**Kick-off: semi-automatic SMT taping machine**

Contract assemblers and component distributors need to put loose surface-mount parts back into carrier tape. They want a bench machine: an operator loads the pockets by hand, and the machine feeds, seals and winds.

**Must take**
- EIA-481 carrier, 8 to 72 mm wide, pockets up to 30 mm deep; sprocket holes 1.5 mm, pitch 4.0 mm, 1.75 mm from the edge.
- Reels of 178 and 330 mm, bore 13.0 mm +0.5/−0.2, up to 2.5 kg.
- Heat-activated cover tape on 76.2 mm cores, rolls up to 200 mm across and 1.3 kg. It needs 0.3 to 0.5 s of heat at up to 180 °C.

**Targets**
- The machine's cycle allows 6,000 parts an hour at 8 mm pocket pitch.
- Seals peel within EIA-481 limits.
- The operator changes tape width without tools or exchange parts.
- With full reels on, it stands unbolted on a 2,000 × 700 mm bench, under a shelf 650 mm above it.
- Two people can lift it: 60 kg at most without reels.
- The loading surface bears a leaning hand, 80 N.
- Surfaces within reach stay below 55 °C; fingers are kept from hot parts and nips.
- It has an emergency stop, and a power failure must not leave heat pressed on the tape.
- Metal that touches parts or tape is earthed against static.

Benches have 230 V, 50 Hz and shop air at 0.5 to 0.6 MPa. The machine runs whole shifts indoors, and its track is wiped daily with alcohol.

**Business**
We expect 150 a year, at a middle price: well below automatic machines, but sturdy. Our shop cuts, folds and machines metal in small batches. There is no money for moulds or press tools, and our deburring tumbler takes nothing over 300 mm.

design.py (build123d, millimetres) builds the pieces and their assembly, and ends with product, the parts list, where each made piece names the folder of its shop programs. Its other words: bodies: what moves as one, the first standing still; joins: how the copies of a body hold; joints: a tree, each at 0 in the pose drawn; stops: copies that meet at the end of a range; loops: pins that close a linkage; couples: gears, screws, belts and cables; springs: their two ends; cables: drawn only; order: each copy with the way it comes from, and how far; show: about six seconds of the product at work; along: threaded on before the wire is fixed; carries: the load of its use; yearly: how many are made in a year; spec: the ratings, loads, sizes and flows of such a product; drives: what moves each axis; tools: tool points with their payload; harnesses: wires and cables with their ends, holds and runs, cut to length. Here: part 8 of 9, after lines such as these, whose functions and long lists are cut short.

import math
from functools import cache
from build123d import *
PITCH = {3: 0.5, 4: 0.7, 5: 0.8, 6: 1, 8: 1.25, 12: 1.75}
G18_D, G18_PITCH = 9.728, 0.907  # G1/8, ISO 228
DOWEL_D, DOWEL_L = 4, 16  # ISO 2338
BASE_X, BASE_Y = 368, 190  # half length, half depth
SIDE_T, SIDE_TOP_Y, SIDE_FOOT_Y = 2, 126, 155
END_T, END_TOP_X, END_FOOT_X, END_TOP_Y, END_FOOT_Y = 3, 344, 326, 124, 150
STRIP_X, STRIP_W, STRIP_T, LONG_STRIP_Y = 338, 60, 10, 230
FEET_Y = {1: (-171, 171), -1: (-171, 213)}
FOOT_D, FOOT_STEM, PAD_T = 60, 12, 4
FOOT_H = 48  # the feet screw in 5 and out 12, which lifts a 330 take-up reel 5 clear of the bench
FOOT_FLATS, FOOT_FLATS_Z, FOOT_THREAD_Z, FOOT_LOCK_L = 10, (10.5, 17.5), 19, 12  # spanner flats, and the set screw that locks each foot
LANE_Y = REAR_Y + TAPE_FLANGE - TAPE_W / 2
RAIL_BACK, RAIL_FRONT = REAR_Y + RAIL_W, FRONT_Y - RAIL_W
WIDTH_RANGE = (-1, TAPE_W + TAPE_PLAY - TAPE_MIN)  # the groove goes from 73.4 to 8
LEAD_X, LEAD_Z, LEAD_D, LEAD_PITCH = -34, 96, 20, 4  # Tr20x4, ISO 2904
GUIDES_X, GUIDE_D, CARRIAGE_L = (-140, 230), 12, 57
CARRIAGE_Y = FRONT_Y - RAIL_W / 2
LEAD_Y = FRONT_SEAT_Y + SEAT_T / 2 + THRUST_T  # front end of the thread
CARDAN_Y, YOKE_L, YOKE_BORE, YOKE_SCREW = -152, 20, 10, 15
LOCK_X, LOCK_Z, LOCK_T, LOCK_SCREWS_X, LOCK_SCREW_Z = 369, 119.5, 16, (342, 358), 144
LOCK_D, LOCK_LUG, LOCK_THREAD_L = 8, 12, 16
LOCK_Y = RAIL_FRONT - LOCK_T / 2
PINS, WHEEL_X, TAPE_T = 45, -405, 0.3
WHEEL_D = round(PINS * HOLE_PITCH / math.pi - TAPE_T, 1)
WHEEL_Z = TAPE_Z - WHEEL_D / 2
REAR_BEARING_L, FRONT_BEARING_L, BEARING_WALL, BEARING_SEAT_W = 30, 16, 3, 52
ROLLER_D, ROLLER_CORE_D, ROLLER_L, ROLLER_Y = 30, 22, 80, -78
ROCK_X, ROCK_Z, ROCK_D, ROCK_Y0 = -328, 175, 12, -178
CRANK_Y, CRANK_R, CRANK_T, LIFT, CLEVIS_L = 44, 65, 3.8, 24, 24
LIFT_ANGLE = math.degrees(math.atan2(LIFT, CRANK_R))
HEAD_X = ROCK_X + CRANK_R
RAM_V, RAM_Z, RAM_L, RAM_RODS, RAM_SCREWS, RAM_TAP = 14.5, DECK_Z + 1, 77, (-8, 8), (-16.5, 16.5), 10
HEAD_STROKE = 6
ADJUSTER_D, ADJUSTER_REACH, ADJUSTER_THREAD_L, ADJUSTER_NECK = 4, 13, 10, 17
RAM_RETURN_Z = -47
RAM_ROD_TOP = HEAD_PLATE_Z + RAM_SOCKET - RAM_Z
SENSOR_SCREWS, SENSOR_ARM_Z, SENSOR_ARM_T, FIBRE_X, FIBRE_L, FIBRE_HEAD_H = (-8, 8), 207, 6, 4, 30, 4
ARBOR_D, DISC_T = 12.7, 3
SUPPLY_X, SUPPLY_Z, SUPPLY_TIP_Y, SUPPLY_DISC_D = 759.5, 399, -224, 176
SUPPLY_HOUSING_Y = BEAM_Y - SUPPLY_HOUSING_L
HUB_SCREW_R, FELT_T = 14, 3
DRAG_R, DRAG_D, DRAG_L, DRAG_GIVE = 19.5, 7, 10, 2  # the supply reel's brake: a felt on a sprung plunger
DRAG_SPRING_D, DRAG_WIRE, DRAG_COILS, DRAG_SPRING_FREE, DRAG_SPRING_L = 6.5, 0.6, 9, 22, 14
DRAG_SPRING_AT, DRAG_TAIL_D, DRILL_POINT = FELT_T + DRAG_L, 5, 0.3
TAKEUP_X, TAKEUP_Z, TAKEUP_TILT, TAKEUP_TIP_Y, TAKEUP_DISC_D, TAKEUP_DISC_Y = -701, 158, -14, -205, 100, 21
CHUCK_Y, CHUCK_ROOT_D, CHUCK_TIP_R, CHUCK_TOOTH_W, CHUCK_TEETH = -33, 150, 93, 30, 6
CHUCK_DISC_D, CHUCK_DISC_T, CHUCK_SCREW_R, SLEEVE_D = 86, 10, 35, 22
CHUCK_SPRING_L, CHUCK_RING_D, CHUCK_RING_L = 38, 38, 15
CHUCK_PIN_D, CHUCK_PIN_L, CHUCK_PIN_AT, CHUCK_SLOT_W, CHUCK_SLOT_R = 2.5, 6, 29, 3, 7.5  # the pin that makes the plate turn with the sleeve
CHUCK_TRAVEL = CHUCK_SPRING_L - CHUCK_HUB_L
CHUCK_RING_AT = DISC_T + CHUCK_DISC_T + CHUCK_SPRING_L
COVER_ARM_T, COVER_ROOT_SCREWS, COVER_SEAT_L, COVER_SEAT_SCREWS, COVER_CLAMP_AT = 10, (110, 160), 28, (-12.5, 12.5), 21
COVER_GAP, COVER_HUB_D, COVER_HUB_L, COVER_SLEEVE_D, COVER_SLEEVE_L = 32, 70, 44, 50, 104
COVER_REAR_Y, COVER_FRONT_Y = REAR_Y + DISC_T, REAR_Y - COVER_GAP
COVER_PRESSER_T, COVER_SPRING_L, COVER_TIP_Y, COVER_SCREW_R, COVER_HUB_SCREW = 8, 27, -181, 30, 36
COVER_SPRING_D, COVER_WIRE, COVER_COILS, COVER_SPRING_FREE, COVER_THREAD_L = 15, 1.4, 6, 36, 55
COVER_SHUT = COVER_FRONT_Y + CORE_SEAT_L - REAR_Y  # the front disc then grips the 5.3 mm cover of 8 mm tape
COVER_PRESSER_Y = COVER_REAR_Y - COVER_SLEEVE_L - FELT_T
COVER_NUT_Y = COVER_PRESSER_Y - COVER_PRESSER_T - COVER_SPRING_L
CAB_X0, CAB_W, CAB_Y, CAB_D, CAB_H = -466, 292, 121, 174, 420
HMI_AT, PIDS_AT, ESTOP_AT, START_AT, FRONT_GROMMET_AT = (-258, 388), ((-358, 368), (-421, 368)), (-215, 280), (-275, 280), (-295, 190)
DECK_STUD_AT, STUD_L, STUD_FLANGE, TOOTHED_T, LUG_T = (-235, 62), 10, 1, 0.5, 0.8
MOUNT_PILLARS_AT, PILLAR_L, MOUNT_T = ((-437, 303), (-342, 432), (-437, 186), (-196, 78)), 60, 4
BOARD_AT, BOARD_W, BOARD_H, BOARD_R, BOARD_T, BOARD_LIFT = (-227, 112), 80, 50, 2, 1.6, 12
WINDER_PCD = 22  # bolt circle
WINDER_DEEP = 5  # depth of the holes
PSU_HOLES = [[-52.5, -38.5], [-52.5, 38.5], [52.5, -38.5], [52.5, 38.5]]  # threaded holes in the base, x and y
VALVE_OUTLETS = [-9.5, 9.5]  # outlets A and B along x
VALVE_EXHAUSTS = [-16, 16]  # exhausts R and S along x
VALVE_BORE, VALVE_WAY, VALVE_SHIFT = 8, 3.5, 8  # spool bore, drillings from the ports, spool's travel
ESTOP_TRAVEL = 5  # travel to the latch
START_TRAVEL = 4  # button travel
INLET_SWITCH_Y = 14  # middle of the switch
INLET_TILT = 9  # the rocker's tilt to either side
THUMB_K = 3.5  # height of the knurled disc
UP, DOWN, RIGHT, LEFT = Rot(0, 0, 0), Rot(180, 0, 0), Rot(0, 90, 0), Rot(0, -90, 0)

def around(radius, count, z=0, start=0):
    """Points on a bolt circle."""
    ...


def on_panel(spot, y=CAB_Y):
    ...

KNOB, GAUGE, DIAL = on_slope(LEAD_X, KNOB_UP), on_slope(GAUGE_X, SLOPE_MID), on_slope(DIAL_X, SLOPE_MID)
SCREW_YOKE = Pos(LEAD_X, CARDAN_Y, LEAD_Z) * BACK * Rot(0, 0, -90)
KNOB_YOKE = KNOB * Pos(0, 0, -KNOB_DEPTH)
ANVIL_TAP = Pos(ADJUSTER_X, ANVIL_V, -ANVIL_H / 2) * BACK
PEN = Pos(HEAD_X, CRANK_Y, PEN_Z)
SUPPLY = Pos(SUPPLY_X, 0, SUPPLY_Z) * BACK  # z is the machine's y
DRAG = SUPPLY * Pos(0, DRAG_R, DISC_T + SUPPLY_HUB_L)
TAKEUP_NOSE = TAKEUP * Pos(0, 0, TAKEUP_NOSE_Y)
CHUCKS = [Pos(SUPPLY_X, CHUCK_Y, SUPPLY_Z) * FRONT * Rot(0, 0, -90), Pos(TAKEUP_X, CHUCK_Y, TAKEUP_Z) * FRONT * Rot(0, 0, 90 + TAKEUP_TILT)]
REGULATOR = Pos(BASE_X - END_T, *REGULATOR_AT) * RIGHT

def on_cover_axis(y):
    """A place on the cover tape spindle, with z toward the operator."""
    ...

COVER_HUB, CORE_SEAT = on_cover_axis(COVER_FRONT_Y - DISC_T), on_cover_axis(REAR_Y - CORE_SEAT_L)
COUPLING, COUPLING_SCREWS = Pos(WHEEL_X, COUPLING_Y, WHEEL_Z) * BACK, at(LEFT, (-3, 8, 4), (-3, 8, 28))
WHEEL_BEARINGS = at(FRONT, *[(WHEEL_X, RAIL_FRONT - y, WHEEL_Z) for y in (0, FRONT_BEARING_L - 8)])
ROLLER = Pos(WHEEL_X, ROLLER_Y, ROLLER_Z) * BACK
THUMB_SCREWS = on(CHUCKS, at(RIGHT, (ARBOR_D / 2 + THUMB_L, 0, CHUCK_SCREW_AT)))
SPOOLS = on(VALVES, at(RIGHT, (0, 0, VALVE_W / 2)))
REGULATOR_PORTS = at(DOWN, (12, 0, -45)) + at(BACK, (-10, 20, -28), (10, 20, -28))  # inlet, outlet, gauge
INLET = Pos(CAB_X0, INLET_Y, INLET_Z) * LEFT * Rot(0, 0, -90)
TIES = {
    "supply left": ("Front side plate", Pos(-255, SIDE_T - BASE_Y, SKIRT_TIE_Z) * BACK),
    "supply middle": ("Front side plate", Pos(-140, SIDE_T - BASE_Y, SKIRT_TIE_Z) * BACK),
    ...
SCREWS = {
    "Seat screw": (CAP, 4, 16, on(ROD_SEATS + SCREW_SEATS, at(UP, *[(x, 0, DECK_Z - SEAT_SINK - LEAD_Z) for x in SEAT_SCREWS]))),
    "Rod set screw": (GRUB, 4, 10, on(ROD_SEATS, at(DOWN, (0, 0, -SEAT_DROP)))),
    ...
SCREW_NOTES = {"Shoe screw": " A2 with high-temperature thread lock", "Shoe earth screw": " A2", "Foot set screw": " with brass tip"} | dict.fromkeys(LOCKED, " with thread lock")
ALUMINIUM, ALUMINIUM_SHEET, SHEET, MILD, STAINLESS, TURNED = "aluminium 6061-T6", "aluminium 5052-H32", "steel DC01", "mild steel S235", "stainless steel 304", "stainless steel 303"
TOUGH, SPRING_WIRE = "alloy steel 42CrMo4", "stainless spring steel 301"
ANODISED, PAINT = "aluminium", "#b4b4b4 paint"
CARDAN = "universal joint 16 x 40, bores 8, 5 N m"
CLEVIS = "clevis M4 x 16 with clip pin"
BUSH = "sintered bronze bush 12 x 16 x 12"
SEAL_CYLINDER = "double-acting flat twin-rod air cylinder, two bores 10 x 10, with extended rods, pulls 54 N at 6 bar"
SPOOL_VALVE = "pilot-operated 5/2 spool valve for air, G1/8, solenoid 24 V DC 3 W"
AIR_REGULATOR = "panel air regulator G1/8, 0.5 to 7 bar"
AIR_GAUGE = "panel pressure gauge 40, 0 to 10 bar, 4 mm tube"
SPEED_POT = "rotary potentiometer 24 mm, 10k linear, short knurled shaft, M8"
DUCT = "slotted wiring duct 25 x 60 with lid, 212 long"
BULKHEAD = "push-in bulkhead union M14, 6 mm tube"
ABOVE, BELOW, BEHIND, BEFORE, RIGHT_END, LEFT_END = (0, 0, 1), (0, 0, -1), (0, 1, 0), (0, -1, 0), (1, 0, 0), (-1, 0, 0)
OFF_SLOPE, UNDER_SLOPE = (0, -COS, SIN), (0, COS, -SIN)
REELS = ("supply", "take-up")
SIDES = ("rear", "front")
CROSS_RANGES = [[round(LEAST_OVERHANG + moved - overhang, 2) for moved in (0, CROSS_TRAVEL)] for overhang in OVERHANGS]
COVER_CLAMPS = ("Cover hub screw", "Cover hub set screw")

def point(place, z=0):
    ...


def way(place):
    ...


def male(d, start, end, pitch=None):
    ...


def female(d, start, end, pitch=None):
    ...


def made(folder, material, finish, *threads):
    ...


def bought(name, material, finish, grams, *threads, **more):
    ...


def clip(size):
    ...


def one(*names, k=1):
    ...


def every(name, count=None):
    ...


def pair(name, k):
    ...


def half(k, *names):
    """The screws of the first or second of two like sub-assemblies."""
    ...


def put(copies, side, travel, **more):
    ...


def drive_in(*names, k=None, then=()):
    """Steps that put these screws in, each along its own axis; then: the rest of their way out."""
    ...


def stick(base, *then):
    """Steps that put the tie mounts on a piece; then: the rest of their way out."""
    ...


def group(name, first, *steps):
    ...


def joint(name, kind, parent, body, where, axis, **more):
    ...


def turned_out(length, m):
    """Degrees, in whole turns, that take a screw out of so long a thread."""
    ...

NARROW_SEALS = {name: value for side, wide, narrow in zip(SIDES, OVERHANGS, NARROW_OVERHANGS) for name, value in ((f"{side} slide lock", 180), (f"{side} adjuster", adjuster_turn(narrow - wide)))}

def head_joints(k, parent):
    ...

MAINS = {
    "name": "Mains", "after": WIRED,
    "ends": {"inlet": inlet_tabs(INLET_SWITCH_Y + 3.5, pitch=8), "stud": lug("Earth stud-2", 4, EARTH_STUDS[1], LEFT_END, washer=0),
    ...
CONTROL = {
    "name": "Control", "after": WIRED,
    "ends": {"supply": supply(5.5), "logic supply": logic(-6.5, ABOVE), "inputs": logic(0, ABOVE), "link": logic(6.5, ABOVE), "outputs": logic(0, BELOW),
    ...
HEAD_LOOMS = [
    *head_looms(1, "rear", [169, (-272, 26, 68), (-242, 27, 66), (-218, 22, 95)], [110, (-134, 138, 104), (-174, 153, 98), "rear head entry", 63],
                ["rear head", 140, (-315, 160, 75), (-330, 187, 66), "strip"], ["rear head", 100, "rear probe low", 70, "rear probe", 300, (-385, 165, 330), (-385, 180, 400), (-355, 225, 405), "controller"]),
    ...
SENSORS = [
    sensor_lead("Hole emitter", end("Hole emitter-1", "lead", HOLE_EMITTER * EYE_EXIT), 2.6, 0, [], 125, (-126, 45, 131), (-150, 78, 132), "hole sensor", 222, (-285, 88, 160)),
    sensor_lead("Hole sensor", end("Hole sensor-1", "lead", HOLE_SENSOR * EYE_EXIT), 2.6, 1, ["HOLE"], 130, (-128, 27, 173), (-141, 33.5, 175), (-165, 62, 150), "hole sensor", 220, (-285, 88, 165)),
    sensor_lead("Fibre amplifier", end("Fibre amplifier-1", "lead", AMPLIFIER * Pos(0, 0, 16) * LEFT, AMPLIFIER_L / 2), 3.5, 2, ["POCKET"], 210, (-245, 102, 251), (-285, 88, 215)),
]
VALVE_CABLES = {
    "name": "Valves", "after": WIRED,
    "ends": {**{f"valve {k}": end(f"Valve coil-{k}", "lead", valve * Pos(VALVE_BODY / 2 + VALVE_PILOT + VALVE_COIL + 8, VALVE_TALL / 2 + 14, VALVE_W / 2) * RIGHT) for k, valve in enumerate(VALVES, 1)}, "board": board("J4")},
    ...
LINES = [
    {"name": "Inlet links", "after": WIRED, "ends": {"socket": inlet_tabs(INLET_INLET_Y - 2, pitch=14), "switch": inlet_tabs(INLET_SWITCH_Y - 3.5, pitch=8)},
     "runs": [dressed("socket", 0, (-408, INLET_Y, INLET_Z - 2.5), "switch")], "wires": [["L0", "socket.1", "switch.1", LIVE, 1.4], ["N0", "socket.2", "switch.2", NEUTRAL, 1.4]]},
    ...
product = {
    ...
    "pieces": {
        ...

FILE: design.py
        "Rear side plate": made("rear_side_plate", SHEET, PAINT),
        "Short side plate": made("short_side_plate", SHEET, PAINT),
        "Middle rib": made("middle_rib", ALUMINIUM, ANODISED),
        "Right foot strip": made("right_foot_strip", MILD, PAINT, *[female(FOOT_STEM, (0, y, 0), (0, y, -STRIP_T)) for y in FEET_Y[1]]),
        "Left foot strip": made("left_foot_strip", MILD, PAINT, *[female(FOOT_STEM, (0, y, 0), (0, y, -STRIP_T)) for y in FEET_Y[-1]]),
        "Foot": made("foot", "free-cutting steel 11SMnPb30", "zinc steel", male(FOOT_STEM, FOOT_THREAD_Z, FOOT_H)),
        "Foot pad": made("foot_pad", "rubber NBR", "black rubber"),
        "Foot cap": made("foot_cap", "free-cutting steel 11SMnPb30", "zinc steel"),
        "Rod seat": made("rod_seat", ALUMINIUM, ANODISED),
        "Screw seat": made("screw_seat", ALUMINIUM, ANODISED),
        "Guide rod": bought("hardened shaft 12 h6 x 141", "hardened shaft steel", "chrome", 125),
        "Carriage": made("carriage", ALUMINIUM, ANODISED),
        "Ball bush": bought("linear ball bush 12 x 21 x 57, long, 657 N", "bearing steel", "ground steel", 80),
        "Nut block": made("nut_block", ALUMINIUM, ANODISED),
        "Lead nut": made("lead_nut", "bronze CuSn12", "bronze"),
        "Lead screw": made("lead_screw", "steel C45", "steel"),
        "Grease nipple": bought("cone-head grease nipple M6 x 1", "zinc steel", "zinc steel", 3.1, male(6, 0, -5.5)),
        "Seat dowel": {"bought": f"ISO2338 {DOWEL_D}x{DOWEL_L}"},
        "Rail dowel": {"bought": f"ISO2338 {DOWEL_D}x{DOWEL_L}"},
        "Thrust bush": bought("flanged sintered bush 10 x 16 x 10, flange 22 x 3", "sintered bronze", "bronze", 12),
        "Lead screw washer": bought("wave spring washer 10 x 15 x 0.25, for 10 mm shaft, 60 N", "spring steel", "bright steel", 0.2, flexible=True),
        "Joint yoke": bought(CARDAN, "steel C45", "blackened steel", 15, female(4, (4, 0, YOKE_SCREW), (8, 0, YOKE_SCREW))),
        "Joint cross": bought(CARDAN, "steel C45", "steel", 4),
        "Knob seat": made("knob_seat", "brass C360", "nickel"),
        "Knob shaft": made("knob_shaft", TURNED, "stainless steel"),
        "Width knob": made("width_knob", ALUMINIUM, ANODISED),
        "Lock block": made("lock_block", ALUMINIUM, ANODISED, female(LOCK_D, (0, 0, 0), (LOCK_LUG, 0, 0))),
        "Lock screw": made("lock_screw", TOUGH, "nickel", male(LOCK_D, 0, LOCK_THREAD_L)),
        "Rear rail": made("rear_rail", ALUMINIUM, "nickel"),
        "Front rail": made("front_rail", ALUMINIUM, "nickel"),
        "Rear table": made("rear_table", STAINLESS, "stainless steel"),
        "Front table": made("front_table", STAINLESS, "stainless steel"),
        "Table support": made("table_support", SHEET, PAINT),
        "Support nut": {"bought": "CLINCH M4"},
        "Entry lip": made("entry_lip", STAINLESS, "stainless steel"),
        "Hold-down strip": made("hold_down_strip", STAINLESS, "stainless steel"),
        "Pressure block": made("pressure_block", ALUMINIUM, "nickel"),
        "Feed shaft": made("feed_shaft", TURNED, "ground steel"),
        "Feed circlip": clip("12 x 1, groove 11.5 x 1.1"),
        "Pin wheel": made("pin_wheel", TURNED, "stainless steel"),
        "Feed pin": made("feed_pin", "stainless steel 420", "stainless steel"),
        "Driven wheel": made("driven_wheel", TURNED, "stainless steel"),
        "Wheel shroud": made("wheel_shroud", "PA12", "#b4b4b4 plastic"),
        "Exit guide": made("exit_guide", STAINLESS, "stainless steel"),
        "Rear bearing seat": made("rear_bearing_seat", ALUMINIUM, "nickel"),
        "Bearing spacer": made("bearing_spacer", ALUMINIUM, "aluminium"),
        "Front bearing seat": made("front_bearing_seat", ALUMINIUM, "nickel"),
        "Feed bearing outer": {"bought": "BEARING 6001"},
        "Feed bearing inner": {"bought": "BEARING 6001"},
        "Wheel bearing outer": {"bought": "BEARING 6001"},
        "Wheel bearing inner": {"bought": "BEARING 6001"},
        "Wheel circlip": clip("12 x 1, groove 11.5 x 1.1"),
        "Coupling": bought("Oldham coupling with clamp hubs 25 x 32, bores 8, 3 N m, for 2 mm of offset", "aluminium 7075-T6", "aluminium", 30, *[female(3, point(p, -3.5), point(p, -11)) for p in COUPLING_SCREWS]),
        "Coupling guard": made("coupling_guard", STAINLESS, "stainless steel"),
        "Feed motor caps": bought("NEMA stepper motor 23, 56 x 56, D shaft 8, 1.2 N m", "die-cast aluminium", "aluminium", 105.8),
        "Feed motor stator": bought("NEMA stepper motor 23, 56 x 56, D shaft 8, 1.2 N m", "laminated steel", "black paint", 584.8),
        "Feed motor shaft": bought("NEMA stepper motor 23, 56 x 56, D shaft 8, 1.2 N m", "stainless steel 303", "ground steel", 9.4),
        "Feed motor leads": bought("NEMA stepper motor 23, 56 x 56, D shaft 8, 1.2 N m", "copper wire in pvc", "red plastic", 0.36),
        "Roller post": made("roller_post", ALUMINIUM, ANODISED),
        "Post bush": bought(BUSH, "sintered bronze", "bronze", 7),
        "Rock shaft": made("rock_shaft", TURNED, "stainless steel"),
        "Rock circlip": clip("12 x 1, groove 11.5 x 1.1"),
        "Stop rod": made("stop_rod", TURNED, "stainless steel"),
        "Roller arm": made("roller_arm", ALUMINIUM, ANODISED),
        "Nip guard": made("nip_guard", ALUMINIUM, ANODISED),
        "Roller crank": made("roller_crank", MILD, "nickel"),
        "Roller axle": made("roller_axle", TURNED, "stainless steel"),
        "Roller core": made("roller_core", ALUMINIUM, ANODISED),
        "Roller tyre": made("roller_tyre", "rubber PU", "dark grey rubber"),
        "Roller bearing outer": {"bought": "BEARING 688"},
        "Roller bearing inner": {"bought": "BEARING 688"},
        "Cylinder bracket": made("cylinder_bracket", ALUMINIUM, ANODISED),
        "Roller cylinder body": bought("round air cylinder 10 x 25, magnetic piston, 47 N at 6 bar", "stainless steel 304 and aluminium", "aluminium", 34.2, male(12, 0, 12, 1.25), female(5, (0, 7.5, -5.5), (0, 2.5, -5.5), 0.8), female(5, (0, 7.5, -61.5), (0, 2.5, -61.5), 0.8)),
        "Roller cylinder rod": bought("round air cylinder 10 x 25, magnetic piston, 47 N at 6 bar", "stainless steel", "chrome", 10.5, male(4, 16, 28, 0.7)),
        "Roller cylinder nut": {"bought": "ISO4035 M12x1.25"},
        "Clevis": bought(CLEVIS, "free-cutting steel 11SMnPb30", "zinc steel", 8, female(4, -CLEVIS_L, 8 - CLEVIS_L)),
        "Clevis pin": bought(CLEVIS, "steel C45", "zinc steel", 1.5),
        "Clevis clip": {"bought": "DIN6799 3.2"},
        "Clevis nut": {"bought": "ISO4035 M4"},
        "Speed controller": bought("one-way flow control M5, 4 mm tube", "brass C360", "nickel", 9, male(5, 0, -4)),
        "Return controller": bought("one-way flow control M5, 4 mm tube", "brass C360", "nickel", 9, male(5, 0, -4)),
        "Seal cylinder body": bought(SEAL_CYLINDER, "aluminium 6063-T6", "aluminium", 105, female(5, -RAM_L, 6 - RAM_L), female(5, (-20, 0, RAM_RETURN_Z), (-14, 0, RAM_RETURN_Z)),
                                     *[female(3, (x, 0, 0), (x, 0, -RAM_TAP)) for x in RAM_SCREWS]),
        "Seal cylinder rod": bought(SEAL_CYLINDER, "stainless steel 304", "chrome", 21, female(3, RAM_ROD_TOP, RAM_ROD_TOP - 10)),
        "Flow elbow": bought("push-in elbow with restrictor M5, 4 mm tube", "brass C360", "nickel", 16, male(5, 0, -4)),
        "Anvil": made("anvil", "tool steel O1", "ground steel", female(3, point(ANVIL_TAP), point(ANVIL_TAP, -ADJUSTER_THREAD_L - 1))),
        "Anvil bush": bought("sintered bronze bush 6 x 8 x 6", "sintered bronze", "bronze", 0.9),
        "Slide sleeve": made("slide_sleeve", TURNED, "stainless steel"),
        "Adjuster plate": made("adjuster_plate", ALUMINIUM, ANODISED),
        "Adjusting screw": made("adjusting_screw", TOUGH, "nickel", male(3, -ADJUSTER_REACH, ADJUSTER_THREAD_L - ADJUSTER_REACH)),
        "Wave washer": bought("wave spring washer 8 x 14 x 0.15, for 8 mm shaft, 25 N", "spring steel", "bright steel", 0.12, flexible=True),
        "Adjuster clip": {"bought": "DIN6799 3.2"},
        "Sealing shoe": made("sealing_shoe", "brass C360", "nickel"),
        "Insulator": made("insulator", "PEEK", "tan plastic"),
        "Shoe spring washer": bought("pair of stainless disc spring washers 8 x 3.2 x 0.5 in series, 420 N", SPRING_WIRE, "stainless steel", 0.3),
        "Head plate": made("head_plate", ALUMINIUM, ANODISED),
        "Head cover": made("head_cover", "PA12", "#b4b4b4 plastic"),
        "Lead tube": made("lead_tube", STAINLESS, "stainless steel"),
        "Shoe guard": made("shoe_guard", ALUMINIUM_SHEET, ANODISED),
        "Guard back": made("guard_back", ALUMINIUM_SHEET, ANODISED),
        "Heater rod": bought("cartridge heater with flexible leads, 6.5 x 40, 230 V 100 W", "stainless steel 304", "stainless steel 304", 5.6),
        "Heater end plug": bought("cartridge heater with flexible leads, 6.5 x 40, 230 V 100 W", "ceramic", "white ceramic", 0.17),
        "Heater leads": bought("cartridge heater with flexible leads, 6.5 x 40, 230 V 100 W", "copper", "white fibre sleeve", 0.06),
        "Thermal fuse": bought("thermal fuse 260 C, holding 220 C, 250 V 10 A, in an insulated cartridge 4.5 x 22 with PTFE leads", "stainless steel 304", "stainless steel", 1.8),
        "Thermocouple": bought("screw-in thermocouple type K, M4, 400 C", "stainless steel 304", "stainless steel", 2.3, male(4, 0, -4.5)),
        "Guide post": made("guide_post", ALUMINIUM, "nickel"),
        "Tape guide rod": made("tape_guide_rod", TURNED, "stainless steel"),
        "Guide collar": made("guide_collar", TURNED, "stainless steel"),
        "Collar knob": bought("knurled press-on knob 12 for M3 cap screws", "PA6", "black plastic", 0.3),
        "Counter bracket": made("counter_bracket", STAINLESS, "stainless steel"),
        "Counter block": made("counter_block", ALUMINIUM, ANODISED),
        "Counter box": made("counter_box", "PA12", "#b4b4b4 plastic"),
        "Hole sensor": bought("receiver of a flat through-beam photoelectric sensor 16 x 18 x 4.5, PNP 24 V", "PBT-GF30", "black plastic", 3),
        "Hole emitter": bought("emitter of a flat through-beam photoelectric sensor 16 x 18 x 4.5, 24 V", "PBT-GF30", "black plastic", 3),
        "Sensor seat": made("sensor_seat", ALUMINIUM, ANODISED),
        "Sensor rod": made("sensor_rod", TURNED, "stainless steel"),
        "Sensor arm": made("sensor_arm", ALUMINIUM, ANODISED),
        "Pocket fibre head": bought("reflective fibre optic head M4, right-angle", "stainless steel 303", "stainless steel", 4, male(4, 0, -FIBRE_L)),
        "Sensor nut": bought("flat knurled nut M4, 16 x 3.5", TURNED, "stainless steel", 5.2, female(4, 0, THUMB_K)),
        "Supply beam": made("supply_beam", ALUMINIUM, PAINT),
        "Supply upright": made("supply_upright", ALUMINIUM, PAINT),
        "Arm foot": made("arm_foot", ALUMINIUM, PAINT),
        "Supply housing": made("supply_housing", ALUMINIUM, ANODISED),
        "Supply bearing outer": {"bought": "BEARING 6001"},
        "Supply bearing inner": {"bought": "BEARING 6001"},
        "Supply spindle": made("supply_spindle", TURNED, "stainless steel"),
        "Supply circlip": clip("12 x 1, groove 11.5 x 1.1"),
        "Supply hub": made("supply_hub", ALUMINIUM, ANODISED),
        "Supply disc": made("supply_disc", ALUMINIUM_SHEET, ANODISED),
        "Reel felt": made("reel_felt", "felt", "grey felt"),
        "Drag felt": made("drag_felt", "felt", "grey felt"),
        "Drag plunger": made("drag_plunger", "brass C360", "brass"),
        "Drag spring": made("drag_spring", SPRING_WIRE, "stainless steel"),
        "Take-up arm": made("take_up_arm", ALUMINIUM, ANODISED),
        "Take-up housing": made("take_up_housing", ALUMINIUM, ANODISED),
        "Take-up bearing outer": {"bought": "BEARING 6001"},
        "Take-up bearing inner": {"bought": "BEARING 6001"},
        "Take-up spindle": made("take_up_spindle", TURNED, "stainless steel"),
        "Take-up circlip": clip("12 x 1, groove 11.5 x 1.1"),
        "Motor cup": made("motor_cup", ALUMINIUM, ANODISED),
        "Winder gearbox": bought("planetary gear motor 28 mm, 24 V, 60 rpm, 0.6 N m", "steel and zinc", "steel", 85.8, *[female(3, p, (*p[:2], -WINDER_DEEP)) for p in around(WINDER_PCD / 2, 4, 0, 45)]),
        "Winder motor": bought("planetary gear motor 28 mm, 24 V, 60 rpm, 0.6 N m", "zinc steel", "grey zinc steel", 85),
        "Winder shaft": bought("planetary gear motor 28 mm, 24 V, 60 rpm, 0.6 N m", "steel C45", "steel", 5.3),
        "Take-up hub": made("take_up_hub", ALUMINIUM, ANODISED),
        "Take-up disc": made("take_up_disc", ALUMINIUM_SHEET, ANODISED),
        "Reel boss": made("reel_boss", ALUMINIUM, ANODISED),
        "Chuck plate": made("chuck_plate", ALUMINIUM_SHEET, ANODISED),
        "Chuck disc": made("chuck_disc", ALUMINIUM, ANODISED),
        "Chuck sleeve": made("chuck_sleeve", "brass C360", "nickel"),
        "Chuck pin": {"bought": f"ISO2338 {CHUCK_PIN_D}x{CHUCK_PIN_L}"},
        "Chuck spring": made("chuck_spring", SPRING_WIRE, "stainless steel"),
        "Chuck ring": made("chuck_ring", ALUMINIUM, ANODISED),
        "Thumb screw": bought("knurled thumb screw M4 x 20, with collar, head 16 x 9.5", "stainless steel 303", "stainless steel", 9.3, male(4, 0, -20, 0.7)),
        "Cover arm": made("cover_arm", ALUMINIUM, "nickel"),
        "Cover arm washer": bought("toothed lock washer DIN 6797 A 5.3", "spring steel", "zinc steel", 0.2),
        "Cover spindle seat": made("cover_spindle_seat", ALUMINIUM, "nickel"),
        "Cover spindle": made("cover_spindle", TURNED, "stainless steel", male(8, CAB_Y - COVER_ARM_T - COVER_TIP_Y - COVER_THREAD_L, CAB_Y - COVER_ARM_T - COVER_TIP_Y)),
        "Cover collar": made("cover_collar", ALUMINIUM, ANODISED),
        "Cover felt": made("cover_felt", "felt", "grey felt"),
        "Cover sleeve": made("cover_sleeve", ALUMINIUM, "nickel"),
        "Cover bush": bought(BUSH, "sintered bronze", "bronze", 7),
        "Rear cover disc": made("rear_cover_disc", ALUMINIUM_SHEET, "nickel"),
        "Front cover disc": made("front_cover_disc", ALUMINIUM_SHEET, "nickel"),
        "Core rib": made("core_rib", ALUMINIUM, ANODISED),
        "Core grip": bought("O-ring 72 x 2, silicone 50 Shore A", "silicone", "black rubber", 0.9),
        "Cover hub": made("cover_hub", ALUMINIUM, "nickel"),
        "Cover knob": bought("knurled press-on knob 16 for M4 cap screws", "PA6", "black plastic", 0.7),
        "Brake disc": made("brake_disc", ALUMINIUM, ANODISED),
        "Brake spring": made("brake_spring", SPRING_WIRE, "stainless steel"),
        "Brake nut": made("brake_nut", "brass C360", "nickel", female(8, 0, 20)),
        "Cabinet front": made("cabinet_front", MILD, PAINT),
        "Cabinet shell": made("cabinet_shell", SHEET, PAINT),
        "Cabinet side": made("cabinet_side", SHEET, PAINT),
        "Cover guide": made("cover_guide", SHEET, PAINT),
        "Back cover": made("back_cover", SHEET, PAINT),
        "Cover nut": {"bought": "CLINCH M3"},
        "Inlet nut": {"bought": "CLINCH M3"},
        "Side grommet": bought("quick-fit rubber grommet 20 x 11.5, 1.5 mm panel", "rubber", "black rubber", 1.8, flexible=True),
        "Front grommet": bought("quick-fit rubber grommet 20 x 9, 4 mm panel", "rubber", "black rubber", 2.8, flexible=True),
        "Touch panel housing": bought("touch panel 4.3 inch with four jack screw clips, cut-out 123 x 99, 24 V", "pc-abs v0", "dark grey plastic", 339),
        "Touch panel screen": bought("touch panel 4.3 inch with four jack screw clips, cut-out 123 x 99, 24 V", "glass", "black glass", 21),
        "Panel clip": bought("touch panel mounting clip, M4", "PA6", "black plastic", 1.5, female(4, (5, 0, -6), (5, 0, -18))),
        "Temperature controller case": bought("panel temperature controller 48 x 48 with ratchet clamp, 230 V, type K input, 12 V output for SSR", "abs", "black plastic", 110),
        "Temperature controller clamp": bought("panel temperature controller 48 x 48 with ratchet clamp, 230 V, type K input, 12 V output for SSR", "abs", "grey plastic", 6),
        "Temperature controller digits": bought("panel temperature controller 48 x 48 with ratchet clamp, 230 V, type K input, 12 V output for SSR", "acrylic", "red, lit", 0.23),
        "Temperature controller terminals": bought("panel temperature controller 48 x 48 with ratchet clamp, 230 V, type K input, 12 V output for SSR", "zinc steel", "zinc steel", 6.6),
        "Emergency stop body": bought("emergency stop button 22 mm, 40 mm head, twist release, 2 NC", "pa6", "black plastic", 14, male(22, -13, -0.5, 1.5)),
        "Emergency stop head": bought("emergency stop button 22 mm, 40 mm head, twist release, 2 NC", "pa6", "red plastic", 14),
        "Emergency stop nut": bought("emergency stop button 22 mm, 40 mm head, twist release, 2 NC", "pa6", "grey plastic", 4, female(22, -8.1, -2, 1.5)),
        "Emergency stop contacts": bought("emergency stop button 22 mm, 40 mm head, twist release, 2 NC", "pa6", "grey plastic", 28),
        "Start barrel": bought("industrial push button 22 mm, momentary, flush, 2 NO", "pa66", "black plastic", 12, male(22, -1, -14, 1.5)),
        "Start button": bought("industrial push button 22 mm, momentary, flush, 2 NO", "pc", "green plastic", 2.5),
        "Start nut": bought("industrial push button 22 mm, momentary, flush, 2 NO", "pa66", "grey plastic", 3, female(22, -2, -7, 1.5)),
        "Start blocks": bought("industrial push button 22 mm, momentary, flush, 2 NO", "pa66", "grey plastic", 19),
        "Mains inlet": bought("IEC appliance inlet with switch and fuse T 4 A, C14, 10 A, screwed", "pa6", "black plastic", 28),
        "Mains rocker": bought("IEC appliance inlet with switch and fuse T 4 A, C14, 10 A, screwed", "pc", "red plastic", 1.5),
        "Pillar": bought("hexagon standoff M4 x 60", "brass C360", "nickel", 17, female(4, 0, PILLAR_L)),
        "Mounting plate": made("mounting_plate", "galvanised steel DX51D", "zinc steel"),
        "Relay plate": made("relay_plate", "galvanised steel DX51D", "zinc steel"),
        "Operator panel": made("operator_panel", ALUMINIUM_SHEET, ANODISED),
        "Long mounting rail": bought("top-hat rail 35 x 7.5, 186 long", "galvanised steel DX51D", "zinc steel", 65),
        "Short mounting rail": bought("top-hat rail 35 x 7.5, 78 long", "galvanised steel DX51D", "zinc steel", 27),
        "Logic controller": bought("compact PLC, 8 inputs, 6 sourcing transistor outputs, RS-485, 90 wide, 24 V", "pc v0", "light grey plastic", 370),
        "Circuit breaker": bought("circuit breaker 2-pole C4 230 V", "PA6-GF30 V0", "light grey plastic", 135),
        "Contactor": bought("contactor 3-pole 9 A with 1 NO auxiliary contact, coil 24 V DC", "PA6-GF30 V0", "light grey plastic", 300),
        "Fibre amplifier": bought("fibre optic sensor amplifier on its bracket, with cable, PNP 24 V", "PC V0", "black plastic", 25),
        "Rail terminal": bought("rail terminal 2.5 mm2 24 A", "PA6-GF30 V0", "light grey plastic", 7.3),
        "Earth terminal": bought("protective earth rail terminal 2.5 mm2, green-yellow, its metal foot clamped on the rail", "PA6-GF30 V0", "#7fb428 plastic", 11),
        "Sensor terminals": bought("block of four three-level rail terminals 1.5 mm2, 24 V and 0 V levels bridged", "PA6-GF30 V0", "light grey plastic", 60),
        "Terminal partition": bought("partition plate for a 35 mm rail, 2 thick", "PA6-GF30 V0", "orange plastic", 6),
        "Rail end clip": bought("end clip for a 35 mm rail, 6 wide", "PA6", "grey plastic", 5),
        "Power supply": bought("enclosed power supply 24 V 108 W, 4.5 A, 129 x 97 x 30", "aluminium", "aluminium", 340, *[female(3, (x, y, 0), (x, y, 2)) for x, y in PSU_HOLES]),
        "Supply washer": {"bought": "ISO7089 M3"},
        "Power supply cover": bought("enclosed power supply 24 V 108 W, 4.5 A, 129 x 97 x 30", "pc", "clear", 2),
        "Solid state relay base": bought("solid state relay 10 A, 24 to 380 V AC, control 3 to 32 V DC", "aluminium", "aluminium", 20.5),
        "Solid state relay body": bought("solid state relay 10 A, 24 to 380 V AC, control 3 to 32 V DC", "white plastic, potted", "white plastic", 75),
        "Solid state relay terminals": bought("solid state relay 10 A, 24 to 380 V AC, control 3 to 32 V DC", "brass, nickel plated", "nickel", 7.6),
        "Solid state relay lamp": bought("solid state relay 10 A, 24 to 380 V AC, control 3 to 32 V DC", "clear red plastic", "red plastic", 0.01),
        "Stepper driver": bought("microstepping driver 24 V, 4.2 A, with 24 V signal inputs, 118 x 76 x 34", "aluminium 6063-T6", "black paint", 250),
        "Board pillar": bought("hexagon standoff M3 x 12", "brass C360", "nickel", 2, female(3, 0, BOARD_LIFT)),
        "Interface board": made("interface_board", "FR4", "green plastic"),
        "Regulator body": bought(AIR_REGULATOR, "aluminium A380", "aluminium", 150, male(30, 0, 11, 1.5), *[female(G18_D, point(p), point(p, -8), G18_PITCH) for p in REGULATOR_PORTS]),
        "Regulator knob": bought(AIR_REGULATOR, "acetal (POM)", "grey plastic", 12),
        "Regulator nut": bought(AIR_REGULATOR, "acetal (POM)", "dark grey plastic", 6, female(30, END_T, END_T + 7, 1.5)),
        "Gauge case": bought(AIR_GAUGE, "stainless steel 304", "chrome", 55, male(40, -SIDE_T, -12, 1)),
        "Gauge dial": bought(AIR_GAUGE, "acrylic", "white plastic", 2),
        "Gauge ring": bought(AIR_GAUGE, "PA6", "black plastic", 2, female(40, 0, 4, 1)),
        "Speed pot body": bought(SPEED_POT, "zinc", "zinc steel", 16, male(8, -SIDE_T, 3.5, 0.75)),
        "Speed pot shaft": bought(SPEED_POT, "aluminium 6061-T6", "aluminium", 1.5),
        "Speed pot nut": bought(SPEED_POT, "brass C360", "nickel", 1, female(8, 0, 2, 0.75)),
        "Speed dial": bought("skirted bar knob 54 for a knurled 6 mm shaft", "ABS", "light grey plastic", 14),
        "Air inlet": bought(BULKHEAD, "brass C360", "nickel", 24, male(14, 0, -22, 1)),
        "Air inlet nut": bought(BULKHEAD, "brass C360", "nickel", 3, female(14, 0, 4, 1)),
        "Pedal socket shell": bought("GX aviation connector, 16 mm panel socket, 2 pins, 125 V, 7 A", "zinc alloy, nickel plated", "nickel", 9.6, male(16, 0, 11.5, 1)),
        "Pedal socket insert": bought("GX aviation connector, 16 mm panel socket, 2 pins, 125 V, 7 A", "phenolic", "black plastic", 1.2),
        "Pedal socket pins": bought("GX aviation connector, 16 mm panel socket, 2 pins, 125 V, 7 A", "brass, silver plated", "brass", 0.91),
        "Pedal socket nut": bought("GX aviation connector, 16 mm panel socket, 2 pins, 125 V, 7 A", "brass, nickel plated", "nickel", 1.4, female(16, 2, 4, 1)),
        "Valve body": bought(SPOOL_VALVE, "aluminium", "aluminium", 58,
                             *[female(G18_D, (x, s * 13.5, 9), (x, s * 5.5, 9), G18_PITCH) for s, ports in ((1, VALVE_OUTLETS), (-1, [0, *VALVE_EXHAUSTS])) for x in ports]),
        "Valve spool": bought(SPOOL_VALVE, "aluminium", "aluminium", 2.6),
        "Valve ends": bought(SPOOL_VALVE, "pa6", "black plastic", 8),
        "Valve coil": bought(SPOOL_VALVE, "pa6 over copper", "black plastic", 55),
        "Supply fitting": bought("push-in pneumatic fitting G1/8, 6 mm tube, straight, 10 bar", "brass C360", "nickel", 9, male(G18_D, 0, -6, G18_PITCH)),
        "Outlet fitting": bought("push-in pneumatic fitting G1/8, 4 mm tube, straight, 10 bar", "brass C360", "nickel", 8, male(G18_D, 0, -6, G18_PITCH)),
        "Branch tee": bought("push-in pneumatic swivel branch tee G1/8, 6 mm tube, 10 bar", "brass C360", "nickel", 16, male(G18_D, 0, -6, G18_PITCH)),
        "Valve elbow": bought("push-in pneumatic swivel elbow G1/8, 6 mm tube, 10 bar", "brass C360", "nickel", 13, male(G18_D, 0, -6, G18_PITCH)),
        "Union tee": bought("push-in pneumatic union tee with a fixing hole, 4 mm tube, 10 bar", "PBT-GF30", "black plastic", 5),
        "Air filter": bought("in-line compressed air filter 5 um with its foot, push-in 6 mm tube, 10 bar", "PC", "light grey plastic", 20),
        "Duct": bought(DUCT, "PVC", "grey plastic", 45, flexible=True),
        "Duct lid": bought(DUCT, "PVC", "grey plastic", 12, flexible=True),
        "Tie mount": bought("self-adhesive cable tie mount 19 x 19", "PA6", "white plastic", 0.8),
        "Head clip": bought("silicone-cushioned stainless P-clip 4 mm, 7 wide, M3", "stainless steel 304", "stainless steel", 1.1),
        "Loom clip": bought("silicone-cushioned stainless P-clip 5 mm, 7 wide, M3", "stainless steel 304", "stainless steel", 1.3),
        "Earth stud": bought("capacitor discharge weld stud M4 x 10", "mild steel S235", "copper", 1, male(4, 0, STUD_L - STUD_FLANGE)),
        **dict.fromkeys(("Earth washer", "Panel washer"), bought("toothed lock washer DIN 6797 A 4.3", "spring steel", "zinc steel", 0.1)),
        **dict.fromkeys(("Stud washer", "Rail washer"), bought("ribbed conical lock washer M4, 7 x 4.3 x 0.5", "spring steel", "zinc steel", 0.1)),
        "Earth nut": {"bought": "ISO4032 M4"},
        **dict.fromkeys(("Shoe earth washer", "Head earth washer", "Rail earth washer", "Guard washer"), bought("toothed lock washer DIN 6797 A 3.2, stainless", SPRING_WIRE, "stainless steel", 0.05)),
        "Silencer": bought("flat sintered silencer G1/8", "sintered bronze", "bronze", 6, male(G18_D, 0, -6, G18_PITCH)),
        **{name: {"bought": f"{standard} M{m}x{length}" + SCREW_NOTES.get(name, "")} for name, (standard, m, length, _) in SCREWS.items()},
    },
    "bodies": {
        "frame": ["Deck-1"],
        "front rail": [*one("Front rail", "Front table", "Nut block", "Lead nut", "Grease nipple", "Lock block", "Front bearing seat"), *every("Wheel bearing outer", 2), *every("Carriage", 2), *every("Ball bush", 2),
                       *one("Entry lip", "Hold-down strip", "Adjuster plate", "Wave washer", "Rail earth washer", "Rail earth screw", k=2),
                       *every("Front rail screw"), *every("Table edge screw"), *every("Lock block screw"), *every("Front seat screw"),
                       *half(2, "Table screw", "Lip screw", "Hold-down screw", "Adjuster plate screw")],
        "lead screw": one("Lead screw", "Joint yoke", "Joint set screw"),
        "joint cross": ["Joint cross-1"],
        "width knob": [*one("Width knob", "Knob shaft", "Knob set screw"), "Joint yoke-2", "Joint set screw-2"],
        "lock screw": ["Lock screw-1"],
        "feed shaft": [*one("Feed shaft", "Feed circlip", "Pin wheel", "Wheel set screw", "Coupling", "Feed motor shaft"), *every("Feed pin", PINS), *every("Feed bearing inner", 2), *every("Coupling screw")],
        "driven wheel": [*one("Driven wheel", "Wheel circlip"), *every("Wheel bearing inner", 2)],
        "roller arms": [*one("Rock shaft", "Rock circlip", "Roller crank", "Roller axle", "Nip guard"), *every("Roller arm", 2), *every("Roller bearing inner", 2),
                        *every("Arm set screw"), *every("Axle set screw"), *every("Nip guard screw")],
        "roller": [*one("Roller core", "Roller tyre"), *every("Roller bearing outer", 2)],
        "roller piston": one("Roller cylinder rod", "Clevis", "Clevis pin", "Clevis clip", "Clevis nut"),
        **{f"{side} cross slide": [*one("Anvil", "Shoe guard", "Guard back", "Seal cylinder body", "Flow elbow", "Return controller", k=k), *pair("Slide sleeve", k), *pair("Anvil bush", k), *pair("Guard washer", k),
                                   *half(k, "Cylinder screw", "Guard screw")] for k, side in enumerate(SIDES, 1)},
        **{f"{side} adjuster": one("Adjusting screw", "Adjuster clip", k=k) for k, side in enumerate(SIDES, 1)},
        **{f"{side} slide lock": one("Slide lock screw", k=k) for k, side in enumerate(SIDES, 1)},
        **{f"{side} head": [*one("Head plate", "Head cover", "Insulator", "Sealing shoe", "Lead tube", "Heater rod", "Heater end plug", "Heater leads", "Thermal fuse", "Thermocouple", "Head clip", "Shoe earth washer", k=k),
                            *pair("Seal cylinder rod", k), *pair("Shoe spring washer", k), *pair("Head earth washer", k), *half(k, "Shoe screw", "Head plate screw", "Head cover screw", "Head earth screw", "Heater set screw", "Head clip screw", "Shoe earth screw")]
           for k, side in enumerate(SIDES, 1)},
        "supply spindle": [*one("Supply spindle", "Supply circlip", "Supply hub", "Supply disc", "Hub set screw"), *every("Supply bearing inner", 2), *every("Supply disc screw")],
        "supply brake": one("Drag plunger", "Drag felt"),
        "take-up spindle": [*one("Take-up spindle", "Take-up circlip", "Take-up hub", "Take-up disc", "Reel boss", "Winder shaft", "Winder set screw"), "Reel felt-1", "Hub set screw-2",
                            *every("Take-up bearing inner", 2), *every("Reel boss screw")],
        **{f"{reel} chuck": one("Chuck sleeve", "Chuck ring", "Chuck spring", k=k) for k, reel in enumerate(REELS, 1)},
        **{f"{reel} chuck plate": one("Chuck plate", "Chuck disc", "Chuck pin", k=k) + half(k, "Chuck plate screw") + ["Reel felt-2"] * (reel == "take-up") for k, reel in enumerate(REELS, 1)},
        **{f"{reel} thumb screw": one("Thumb screw", k=k) for k, reel in enumerate(REELS, 1)},
        "cover roll": [*one("Cover sleeve", "Rear cover disc", "Core grip"), *every("Cover bush", 2), *every("Core rib", 3), *every("Core rib screw")],
        "cover flange": [*one("Front cover disc", "Cover hub"), *every("Cover disc screw")],
        **{name.lower(): [f"{name}-1", f"Cover knob-{k}"] for k, name in enumerate(COVER_CLAMPS, 1)},
        "brake disc": ["Brake disc-1", "Cover felt-2"],
        "brake nut": ["Brake nut-1"],
        "speed dial": one("Speed dial", "Speed pot shaft"),
        "regulator knob": ["Regulator knob-1"],
        "seal spool": ["Valve spool-1"],
        "lift spool": ["Valve spool-2"],
        "stop button": ["Emergency stop head-1"],
        "start button": ["Start button-1"],
        "mains rocker": ["Mains rocker-1"],
    },
    "joins": [
        *[[f"Foot pad-{k}", f"Foot-{k}", "glue"] for k in range(1, 5)],
        # Bushes, dowels and inner rings are drawn at nominal size, and grip by their makers' tolerances; the nuts are clinched
        *[[f"{a}-{k}", f"{b}-{k}", "press"] for a, b in (("Thrust bush", "Screw seat"), ("Post bush", "Roller post"), ("Chuck ring", "Chuck sleeve"), ("Chuck pin", "Chuck disc"), ("Lead tube", "Head plate")) for k in (1, 2)],
        *[[f"{a}-{k}", f"{b}-1", "press"] for k in (1, 2) for a, b in (
            ("Feed bearing outer", "Rear bearing seat"), ("Feed bearing inner", "Feed shaft"), ("Roller bearing outer", "Roller core"), ("Roller bearing inner", "Roller axle"),
            ("Supply bearing outer", "Supply housing"), ("Supply bearing inner", "Supply spindle"), ("Take-up bearing outer", "Take-up housing"), ("Take-up bearing inner", "Take-up spindle"),
            ("Wheel bearing outer", "Front bearing seat"), ("Wheel bearing inner", "Driven wheel"), ("Cover bush", "Cover sleeve"), ("Support nut", "Table support"), ("Cover nut", "Cabinet side"),
            ("Inlet nut", "Cabinet shell"))],
        *[[pin, "Pin wheel-1", "glue"] for pin in every("Feed pin", PINS)], *[[*one("Ball bush", "Carriage", k=k), "glue"] for k in (1, 2)],  # retaining compound
        *[[dowel, seat, "press"] for dowel, seat in zip(every("Seat dowel", 6), every("Rod seat", 4) + every("Screw seat", 2))],
        *[[dowel, "Rear rail-1", "press"] for dowel in every("Rail dowel", 2)],
        *[[bush, f"Anvil-{k}", "press"] for k in (1, 2) for bush in pair("Anvil bush", k)],
        ["Lead nut-1", "Nut block-1", "press"], ["Speed dial-1", "Speed pot shaft-1", "press"],
        *[[*one("Collar knob", "Collar set screw", k=k), "press"] for k in (1, 2)], *[[f"Cover knob-{k}", f"{name}-1", "press"] for k, name in enumerate(COVER_CLAMPS, 1)],

        *[[*one("Thermal fuse", "Sealing shoe", k=k), "glue"] for k in (1, 2)],  # heat-conducting silicone for 300 C
        ["Coupling-1", "Feed shaft-1", "clamp"], ["Coupling-1", "Feed motor shaft-1", "clamp"],
        ["Roller tyre-1", "Roller core-1", "glue"], ["Rear cover disc-1", "Cover sleeve-1", "glue"],
        ["Drag felt-1", "Drag plunger-1", "glue"], ["Reel felt-1", "Reel boss-1", "glue"], ["Reel felt-2", "Chuck plate-2", "glue"], ["Cover felt-1", "Cover collar-1", "glue"], ["Cover felt-2", "Brake disc-1", "glue"],
        ["Supply upright-1", "Supply beam-1", "weld"], ["Arm foot-1", "Supply beam-1", "weld"], *[[*one("Guard back", "Shoe guard", k=k), "weld"] for k in (1, 2)],  # TIG
        ["Cabinet shell-1", "Cabinet front-1", "weld"], ["Cabinet side-1", "Cabinet front-1", "weld"], ["Cabinet side-1", "Cabinet shell-1", "weld"],  # TIG stitches
        *[[copy, "Cabinet shell-1", "weld"] for copy in every("Cover guide", 2)],  # spot welds
        *[[copy, f"{rail} mounting rail-1", "clamp"] for copy, rail in zip(every("Rail end clip", 4), ("Long", "Long", "Short", "Short"))],
        *[[copy, f"{base}-1", "glue"] for copy, (base, _) in zip(every("Tie mount", len(TIES)), TIES.values())],
        *[[stud, wall, "weld"] for stud, wall in zip(every("Earth stud", 3), one("Cabinet shell", "Cabinet shell", "Cabinet front"))], *[[*one("Duct lid", "Duct", k=k), "snap"] for k in (1, 2)],
        *[[*one("Temperature controller clamp", "Temperature controller case", k=k), "snap"] for k in (1, 2)],
        # These parts of bought units come fixed in their housings, in whatever way their makers choose
        *[[*one("Temperature controller digits", "Temperature controller case", k=k), "glue"] for k in (1, 2)],
        ["Touch panel screen-1", "Touch panel housing-1", "glue"], ["Gauge dial-1", "Gauge case-1", "glue"],
        ["Pedal socket insert-1", "Pedal socket shell-1", "glue"], ["Pedal socket pins-1", "Pedal socket insert-1", "glue"],
    ],
    "joints": [
        joint("width screw", "hinge", "frame", "lead screw", (LEAD_X, LEAD_Y, LEAD_Z), BEFORE, range=[360 * y / LEAD_PITCH for y in WIDTH_RANGE], after=NARROW_SEALS | {"rail lock": -360}),
        joint("track width", "slide", "frame", "front rail", (GUIDES_X[0], CARRIAGE_Y, LEAD_Z), BEHIND, range=WIDTH_RANGE, after=NARROW_SEALS | {"rail lock": -360}, holds_by=["Lock screw-1", "Right end plate-1"]),
        joint("cardan", "hinge", "lead screw", "joint cross", point(SCREW_YOKE), ABOVE),
        joint("width knob", "hinge", "frame", "width knob", point(KNOB), OFF_SLOPE),
        joint("rail lock", "screw", "front rail", "lock screw", (LOCK_X, LOCK_Y, LOCK_Z), LEFT_END, pitch=PITCH[LOCK_D], range=[-turned_out(LOCK_X + LOCK_LUG - BASE_X, LOCK_D), 0], comes_out=True),
        joint("feed", "hinge", "frame", "feed shaft", (WHEEL_X, RAIL_BACK + REAR_BEARING_L / 2, WHEEL_Z), BEFORE),
        joint("driven wheel", "hinge", "front rail", "driven wheel", point(WHEEL_BEARINGS[1]), BEFORE),
        joint("roller lift", "slide", "frame", "roller piston", point(PEN), BELOW, range=[0, LIFT]),
        joint("roller arms", "hinge", "frame", "roller arms", (ROCK_X, 0, ROCK_Z), BEHIND, range=[0, LIFT_ANGLE]),
        joint("roller", "hinge", "roller arms", "roller", point(ROLLER, ROLLER_L / 2), BEHIND),
        *[each for k, parent in enumerate(("frame", "front rail"), 1) for each in head_joints(k, parent)],
        joint("supply", "hinge", "frame", "supply spindle", point(SUPPLY, SUPPLY_HOUSING_Y), BEFORE),
        joint("supply brake", "slide", "frame", "supply brake", point(DRAG, FELT_T + DRAG_L / 2), BEHIND, range=[0, DRAG_GIVE]),
        joint("take-up", "hinge", "frame", "take-up spindle", point(TAKEUP_NOSE), BEFORE),
        # Once unclamped, chucks and cover flange can also be turned on their round seats
        *[joint(f"{reel} chuck", "slide", f"{reel} spindle", f"{reel} chuck", point(CHUCKS[k]), BEFORE, range=[CHUCK_Y + k * FELT_T, CHUCK_Y - tip + 5], comes_out=True, after={f"{reel} clamp": 360},
                holds_by=[f"Thumb screw-{k + 1}", f"{reel.capitalize()} spindle-1"]) for k, (reel, tip) in enumerate(zip(REELS, (SUPPLY_TIP_Y, TAKEUP_TIP_Y)))],
        *[joint(f"{reel} plate", "slide", f"{reel} chuck", f"{reel} chuck plate", point(place), BEFORE, range=[0, CHUCK_TRAVEL]) for reel, place in zip(REELS, CHUCKS)],
        *[joint(f"{reel} clamp", "screw", f"{reel} chuck", f"{reel} thumb screw", point(place), way(place), pitch=PITCH[4], range=[0, turned_out((CHUCK_RING_D - ARBOR_D) / 2, 4)], comes_out=True)
          for reel, place in zip(REELS, THUMB_SCREWS)],
        joint("cover roll", "hinge", "frame", "cover roll", point(on_cover_axis(COVER_FRONT_Y)), BEFORE),
        joint("cover width", "slide", "cover roll", "cover flange", point(COVER_HUB), BEFORE, range=[COVER_SHUT, COVER_FRONT_Y - COVER_TIP_Y + 5], comes_out=True,
              after={name.lower(): 360 for name in COVER_CLAMPS}, holds_by=["Cover hub screw-1", "Cover sleeve-1"]),
        *[joint(name.lower(), "screw", "cover flange", name.lower(), point(place), way(place), pitch=PITCH[4], range=[0, turned_out((COVER_HUB_D - COVER_SLEEVE_D) / 2, 4)], comes_out=True)
          for name in COVER_CLAMPS for place in SCREWS[name][3]],
        # Disc and nut have the ranges in which the spring presses; both also come right off
        joint("cover brake", "slide", "frame", "brake disc", point(on_cover_axis(COVER_PRESSER_Y)), BEFORE, range=[0, 2]),
        joint("cover drag", "screw", "frame", "brake nut", point(on_cover_axis(COVER_NUT_Y)), BEHIND, pitch=PITCH[8], range=[-1440, 1440]),
        joint("speed dial", "hinge", "frame", "speed dial", point(DIAL), OFF_SLOPE, range=[-150, 150], holds_by=["Speed pot body-1", "Speed pot shaft-1"]),
        joint("air pressure", "hinge", "frame", "regulator knob", point(REGULATOR), RIGHT_END, holds_by=["Regulator body-1", "Regulator knob-1"]),  # several turns between stops
        *[joint(f"{job} valve", "slide", "frame", f"{job} spool", point(place), way(place * DOWN), range=[0, VALVE_SHIFT]) for job, place in zip(("seal", "lift"), SPOOLS)],
        joint("emergency stop", "slide", "frame", "stop button", point(on_panel(ESTOP_AT)), BEHIND, range=[0, ESTOP_TRAVEL]),  # it latches, and a twist frees it
        joint("start", "slide", "frame", "start button", point(on_panel(START_AT)), BEHIND, range=[0, START_TRAVEL]),
        joint("mains switch", "hinge", "frame", "mains rocker", point(INLET * Pos(0, INLET_SWITCH_Y, 2)), ABOVE, range=[0, 2 * INLET_TILT]),
    ],
    "stops": [
        {"joint": "track width", "at": WIDTH_RANGE[0], "between": ["Carriage-1", "Rod seat-1"]},
        {"joint": "track width", "at": WIDTH_RANGE[1], "between": ["Carriage-1", "Rod seat-2"]},
        {"joint": "roller arms", "at": 0, "between": ["Roller arm-1", "Stop rod-1"]},
        *[{"joint": f"{side} seal", "at": HEAD_STROKE, "between": one("Sealing shoe", "Anvil", k=k)} for k, side in enumerate(SIDES, 1)],
        *[{"joint": f"{side} seal line", "at": limit, "between": [f"Slide sleeve-{2 * k}", f"{side.capitalize()} rail-1"]} for k, side in enumerate(SIDES, 1) for limit in CROSS_RANGES[k - 1]],
        *[{"joint": f"{reel} plate", "at": 0, "between": one("Chuck disc", "Chuck sleeve", k=k)} for k, reel in enumerate(REELS, 1)],
        *[{"joint": f"{reel} plate", "at": CHUCK_TRAVEL, "between": one("Chuck disc", "Chuck ring", k=k)} for k, reel in enumerate(REELS, 1)],
        {"joint": "supply chuck", "at": CHUCK_Y, "between": ["Chuck plate-1", "Supply disc-1"]},
        {"joint": "take-up chuck", "at": CHUCK_Y + FELT_T, "between": ["Reel felt-2", "Reel felt-1"]},
        {"joint": "cover width", "at": COVER_SHUT, "between": ["Front cover disc-1", "Cover sleeve-1"]},
    ],
    "loops": [
        {"between": ["joint cross", "width knob"], "at": point(KNOB_YOKE * RIGHT, 6.5), "axis": RIGHT_END},
        {"between": ["roller arms", "roller piston"], "type": "slot", "at": (HEAD_X, CRANK_Y, ROCK_Z), "axis": BEHIND, "along": RIGHT_END},
    ],
    "couples": [
        {"follows": "track width", "drive": "width screw", "ratio": LEAD_PITCH / 360, "between": ["Lead nut-1", "Lead screw-1"]},
        *[{"follows": f"{side} seal line", "drive": f"{side} adjuster", "ratio": PITCH[3] / 360, "between": one("Anvil", "Adjusting screw", k=k)} for k, side in enumerate(SIDES, 1)],
        # At work the tape lies between roller and wheels, and passes the motion on
        {"follows": "roller", "drive": "feed", "ratio": WHEEL_D / ROLLER_D, "between": ["Roller tyre-1", "Pin wheel-1"], "friction": True},
        {"follows": "driven wheel", "drive": "roller", "ratio": ROLLER_D / WHEEL_D, "between": ["Driven wheel-1", "Roller tyre-1"], "friction": True},
    ],
    "springs": [
        *[{"copy": f"Chuck spring-{k + 1}", "from": [f"{reel} chuck plate", point(CHUCKS[k], DISC_T + CHUCK_DISC_T)], "to": [f"{reel} chuck", point(CHUCKS[k], CHUCK_RING_AT)]} for k, reel in enumerate(REELS)],
        {"copy": "Brake spring-1", "from": ["brake disc", point(on_cover_axis(COVER_NUT_Y + COVER_SPRING_L))], "to": ["brake nut", point(on_cover_axis(COVER_NUT_Y))]},
        {"copy": "Drag spring-1", "from": ["supply brake", point(DRAG, DRAG_SPRING_AT)], "to": ["frame", point(DRAG, DRAG_SPRING_AT + DRAG_SPRING_L)]},
    ],
    "drives": [
        {"joint": "feed", "by": ["Feed motor caps-1", "Feed motor shaft-1"], "rated": 0.6, "peak": 1.2, "speed": 360, "brake": False},
        {"joint": "take-up", "by": ["Winder gearbox-1", "Winder shaft-1"], "rated": 0.6, "peak": 1.2, "speed": 360, "brake": False},
        {"joint": "rear seal", "by": ["Seal cylinder body-1", "Seal cylinder rod-1"], "rated": 24, "peak": 54, "speed": 60, "brake": False},
        {"joint": "front seal", "by": ["Seal cylinder body-2", "Seal cylinder rod-3"], "rated": 24, "peak": 54, "speed": 60, "brake": False},
        {"joint": "roller lift", "by": ["Roller cylinder body-1", "Roller cylinder rod-1"], "rated": 19, "peak": 39, "speed": 80, "brake": False},
        *[{"joint": f"{job} valve", "by": one("Valve body", "Valve spool", k=k), "rated": 15, "peak": 30, "speed": 160, "brake": False} for k, job in ((1, "seal"), (2, "lift"))],
    ],
    "tools": [
        {"on": "Take-up spindle-1", "at": (TAKEUP_X, LANE_Y, TAKEUP_Z), "payload_kg": 3},
        {"on": "Supply spindle-1", "at": (SUPPLY_X, LANE_Y, SUPPLY_Z), "payload_kg": 3},
    ],
    "carries": [{"on": ["Supply spindle-1"], "newtons": 30}, {"on": ["Take-up spindle-1"], "newtons": 30}, {"on": ["Cover sleeve-1"], "newtons": 15}, {"on": ["Front table-1"], "newtons": 100}],
    # Supplies: 230 V 50 Hz, 1.4 A from the fused inlet through the breaker; 24 V, 4.5 A from the power supply; air at 0.3 MPa through the filter and the regulator.
    # Heaters 230 V 0.43 A each: contactor, solid state relay, thermal fuse, temperature controller with its type K probe; by the upper side grommet, two plugs clipped under the deck, and each head's lead tube.
    # Feed motor 2.8 A a phase: stepper driver, pulsed by the logic controller; inside the cabinet.
    # Winder 24 V 0.5 A: interface board; bedded with silicone in the groove of the take-up arm.
    # Valves 24 V 0.13 A each: interface board; by the lower side grommet, as are pedal socket, speed dial and the deck's earth.
    # Hole sensor with its emitter, and pocket fibre: controller inputs, fed like the pedal by its sensor supply, limited to 0.3 A; by the front grommet.
    # Earth, one conductor to a point: from the inlet to a stud of its own; from two more studs to the deck and to the earth terminals, which their rail joins; from these to the supply, the relay plate
    # and each head plate, with a strap on to its shoe. Toothed and ribbed washers bond guards, operator panel, cover arm and rear rail, and a strap the front rail.
    # Start pulls the contactor in, and its auxiliary contact holds it. The stop button or a loss of mains drops it, which cuts heaters, motors and valves until Start is pressed again.
    # With the valves at rest, the air lifts both shoes and the roller.
    "cables": [],
    "harnesses": [MAINS, CONTROL, *HEAD_LOOMS, *SENSORS, VALVE_CABLES, *LINES],
    "order": [
        {"put": ["Deck-1"]}, *stick("Deck"),
        *[step for k in (1, 2) for step in (
            group(f"guide {k}", f"Carriage-{k}", put(f"Ball bush-{k}", BEFORE, 60), put(f"Guide rod-{k}", BEHIND, 70), put(f"Rod seat-{2 * k - 1}", BEFORE, 15), put(f"Rod seat-{2 * k}", BEHIND, 15),
                  *drive_in("Rod set screw", k=k), put(pair("Seat dowel", k), ABOVE, 10)),
            put(f"@guide {k}", BELOW, 20))],
        group("front screw seat", "Screw seat-1", put("Thrust bush-1", BEHIND, 12), put("Seat dowel-5", ABOVE, 10)),
        group("rear screw seat", "Screw seat-2", put("Thrust bush-2", BEFORE, 12), put("Seat dowel-6", ABOVE, 10)),
        group("width drive", "Nut block-1", put("Lead nut-1", BEFORE, 30), put("Grease nipple-1", BELOW, 8), put("Lead screw-1", BEHIND, 72, lead=LEAD_PITCH, at=(LEAD_X, LEAD_Y, LEAD_Z)),
              put("@front screw seat", BEFORE, 35), put("Lead screw washer-1", BEHIND, 15), put("@rear screw seat", BEHIND, 20),
              put(["Joint yoke-1", "Joint cross-1", "Joint yoke-2"], BEFORE, 15), *drive_in("Joint set screw", k=1)),
        put("@width drive", BELOW, 20), *drive_in("Seat screw"),
        put("Middle rib-1", BELOW, 20), *drive_in("Rib screw"), *stick("Middle rib"),
        *[put(one("Valve body", "Valve spool", "Valve ends", "Valve coil", k=k), BELOW, 20) for k in (1, 2)], *drive_in("Valve screw"),
        put(every("Silencer", 4), RIGHT_END, 10), put(one("Branch tee", "Valve elbow"), RIGHT_END, 10), put(every("Outlet fitting", 5)[1:], LEFT_END, 8),
        put([*every("Union tee", 2), "Air filter-1"], BELOW, 10), put("Earth washer-2", BELOW, 5), *drive_in("Tee screw", "Filter screw"), *drive_in("Earth screw", k=2),
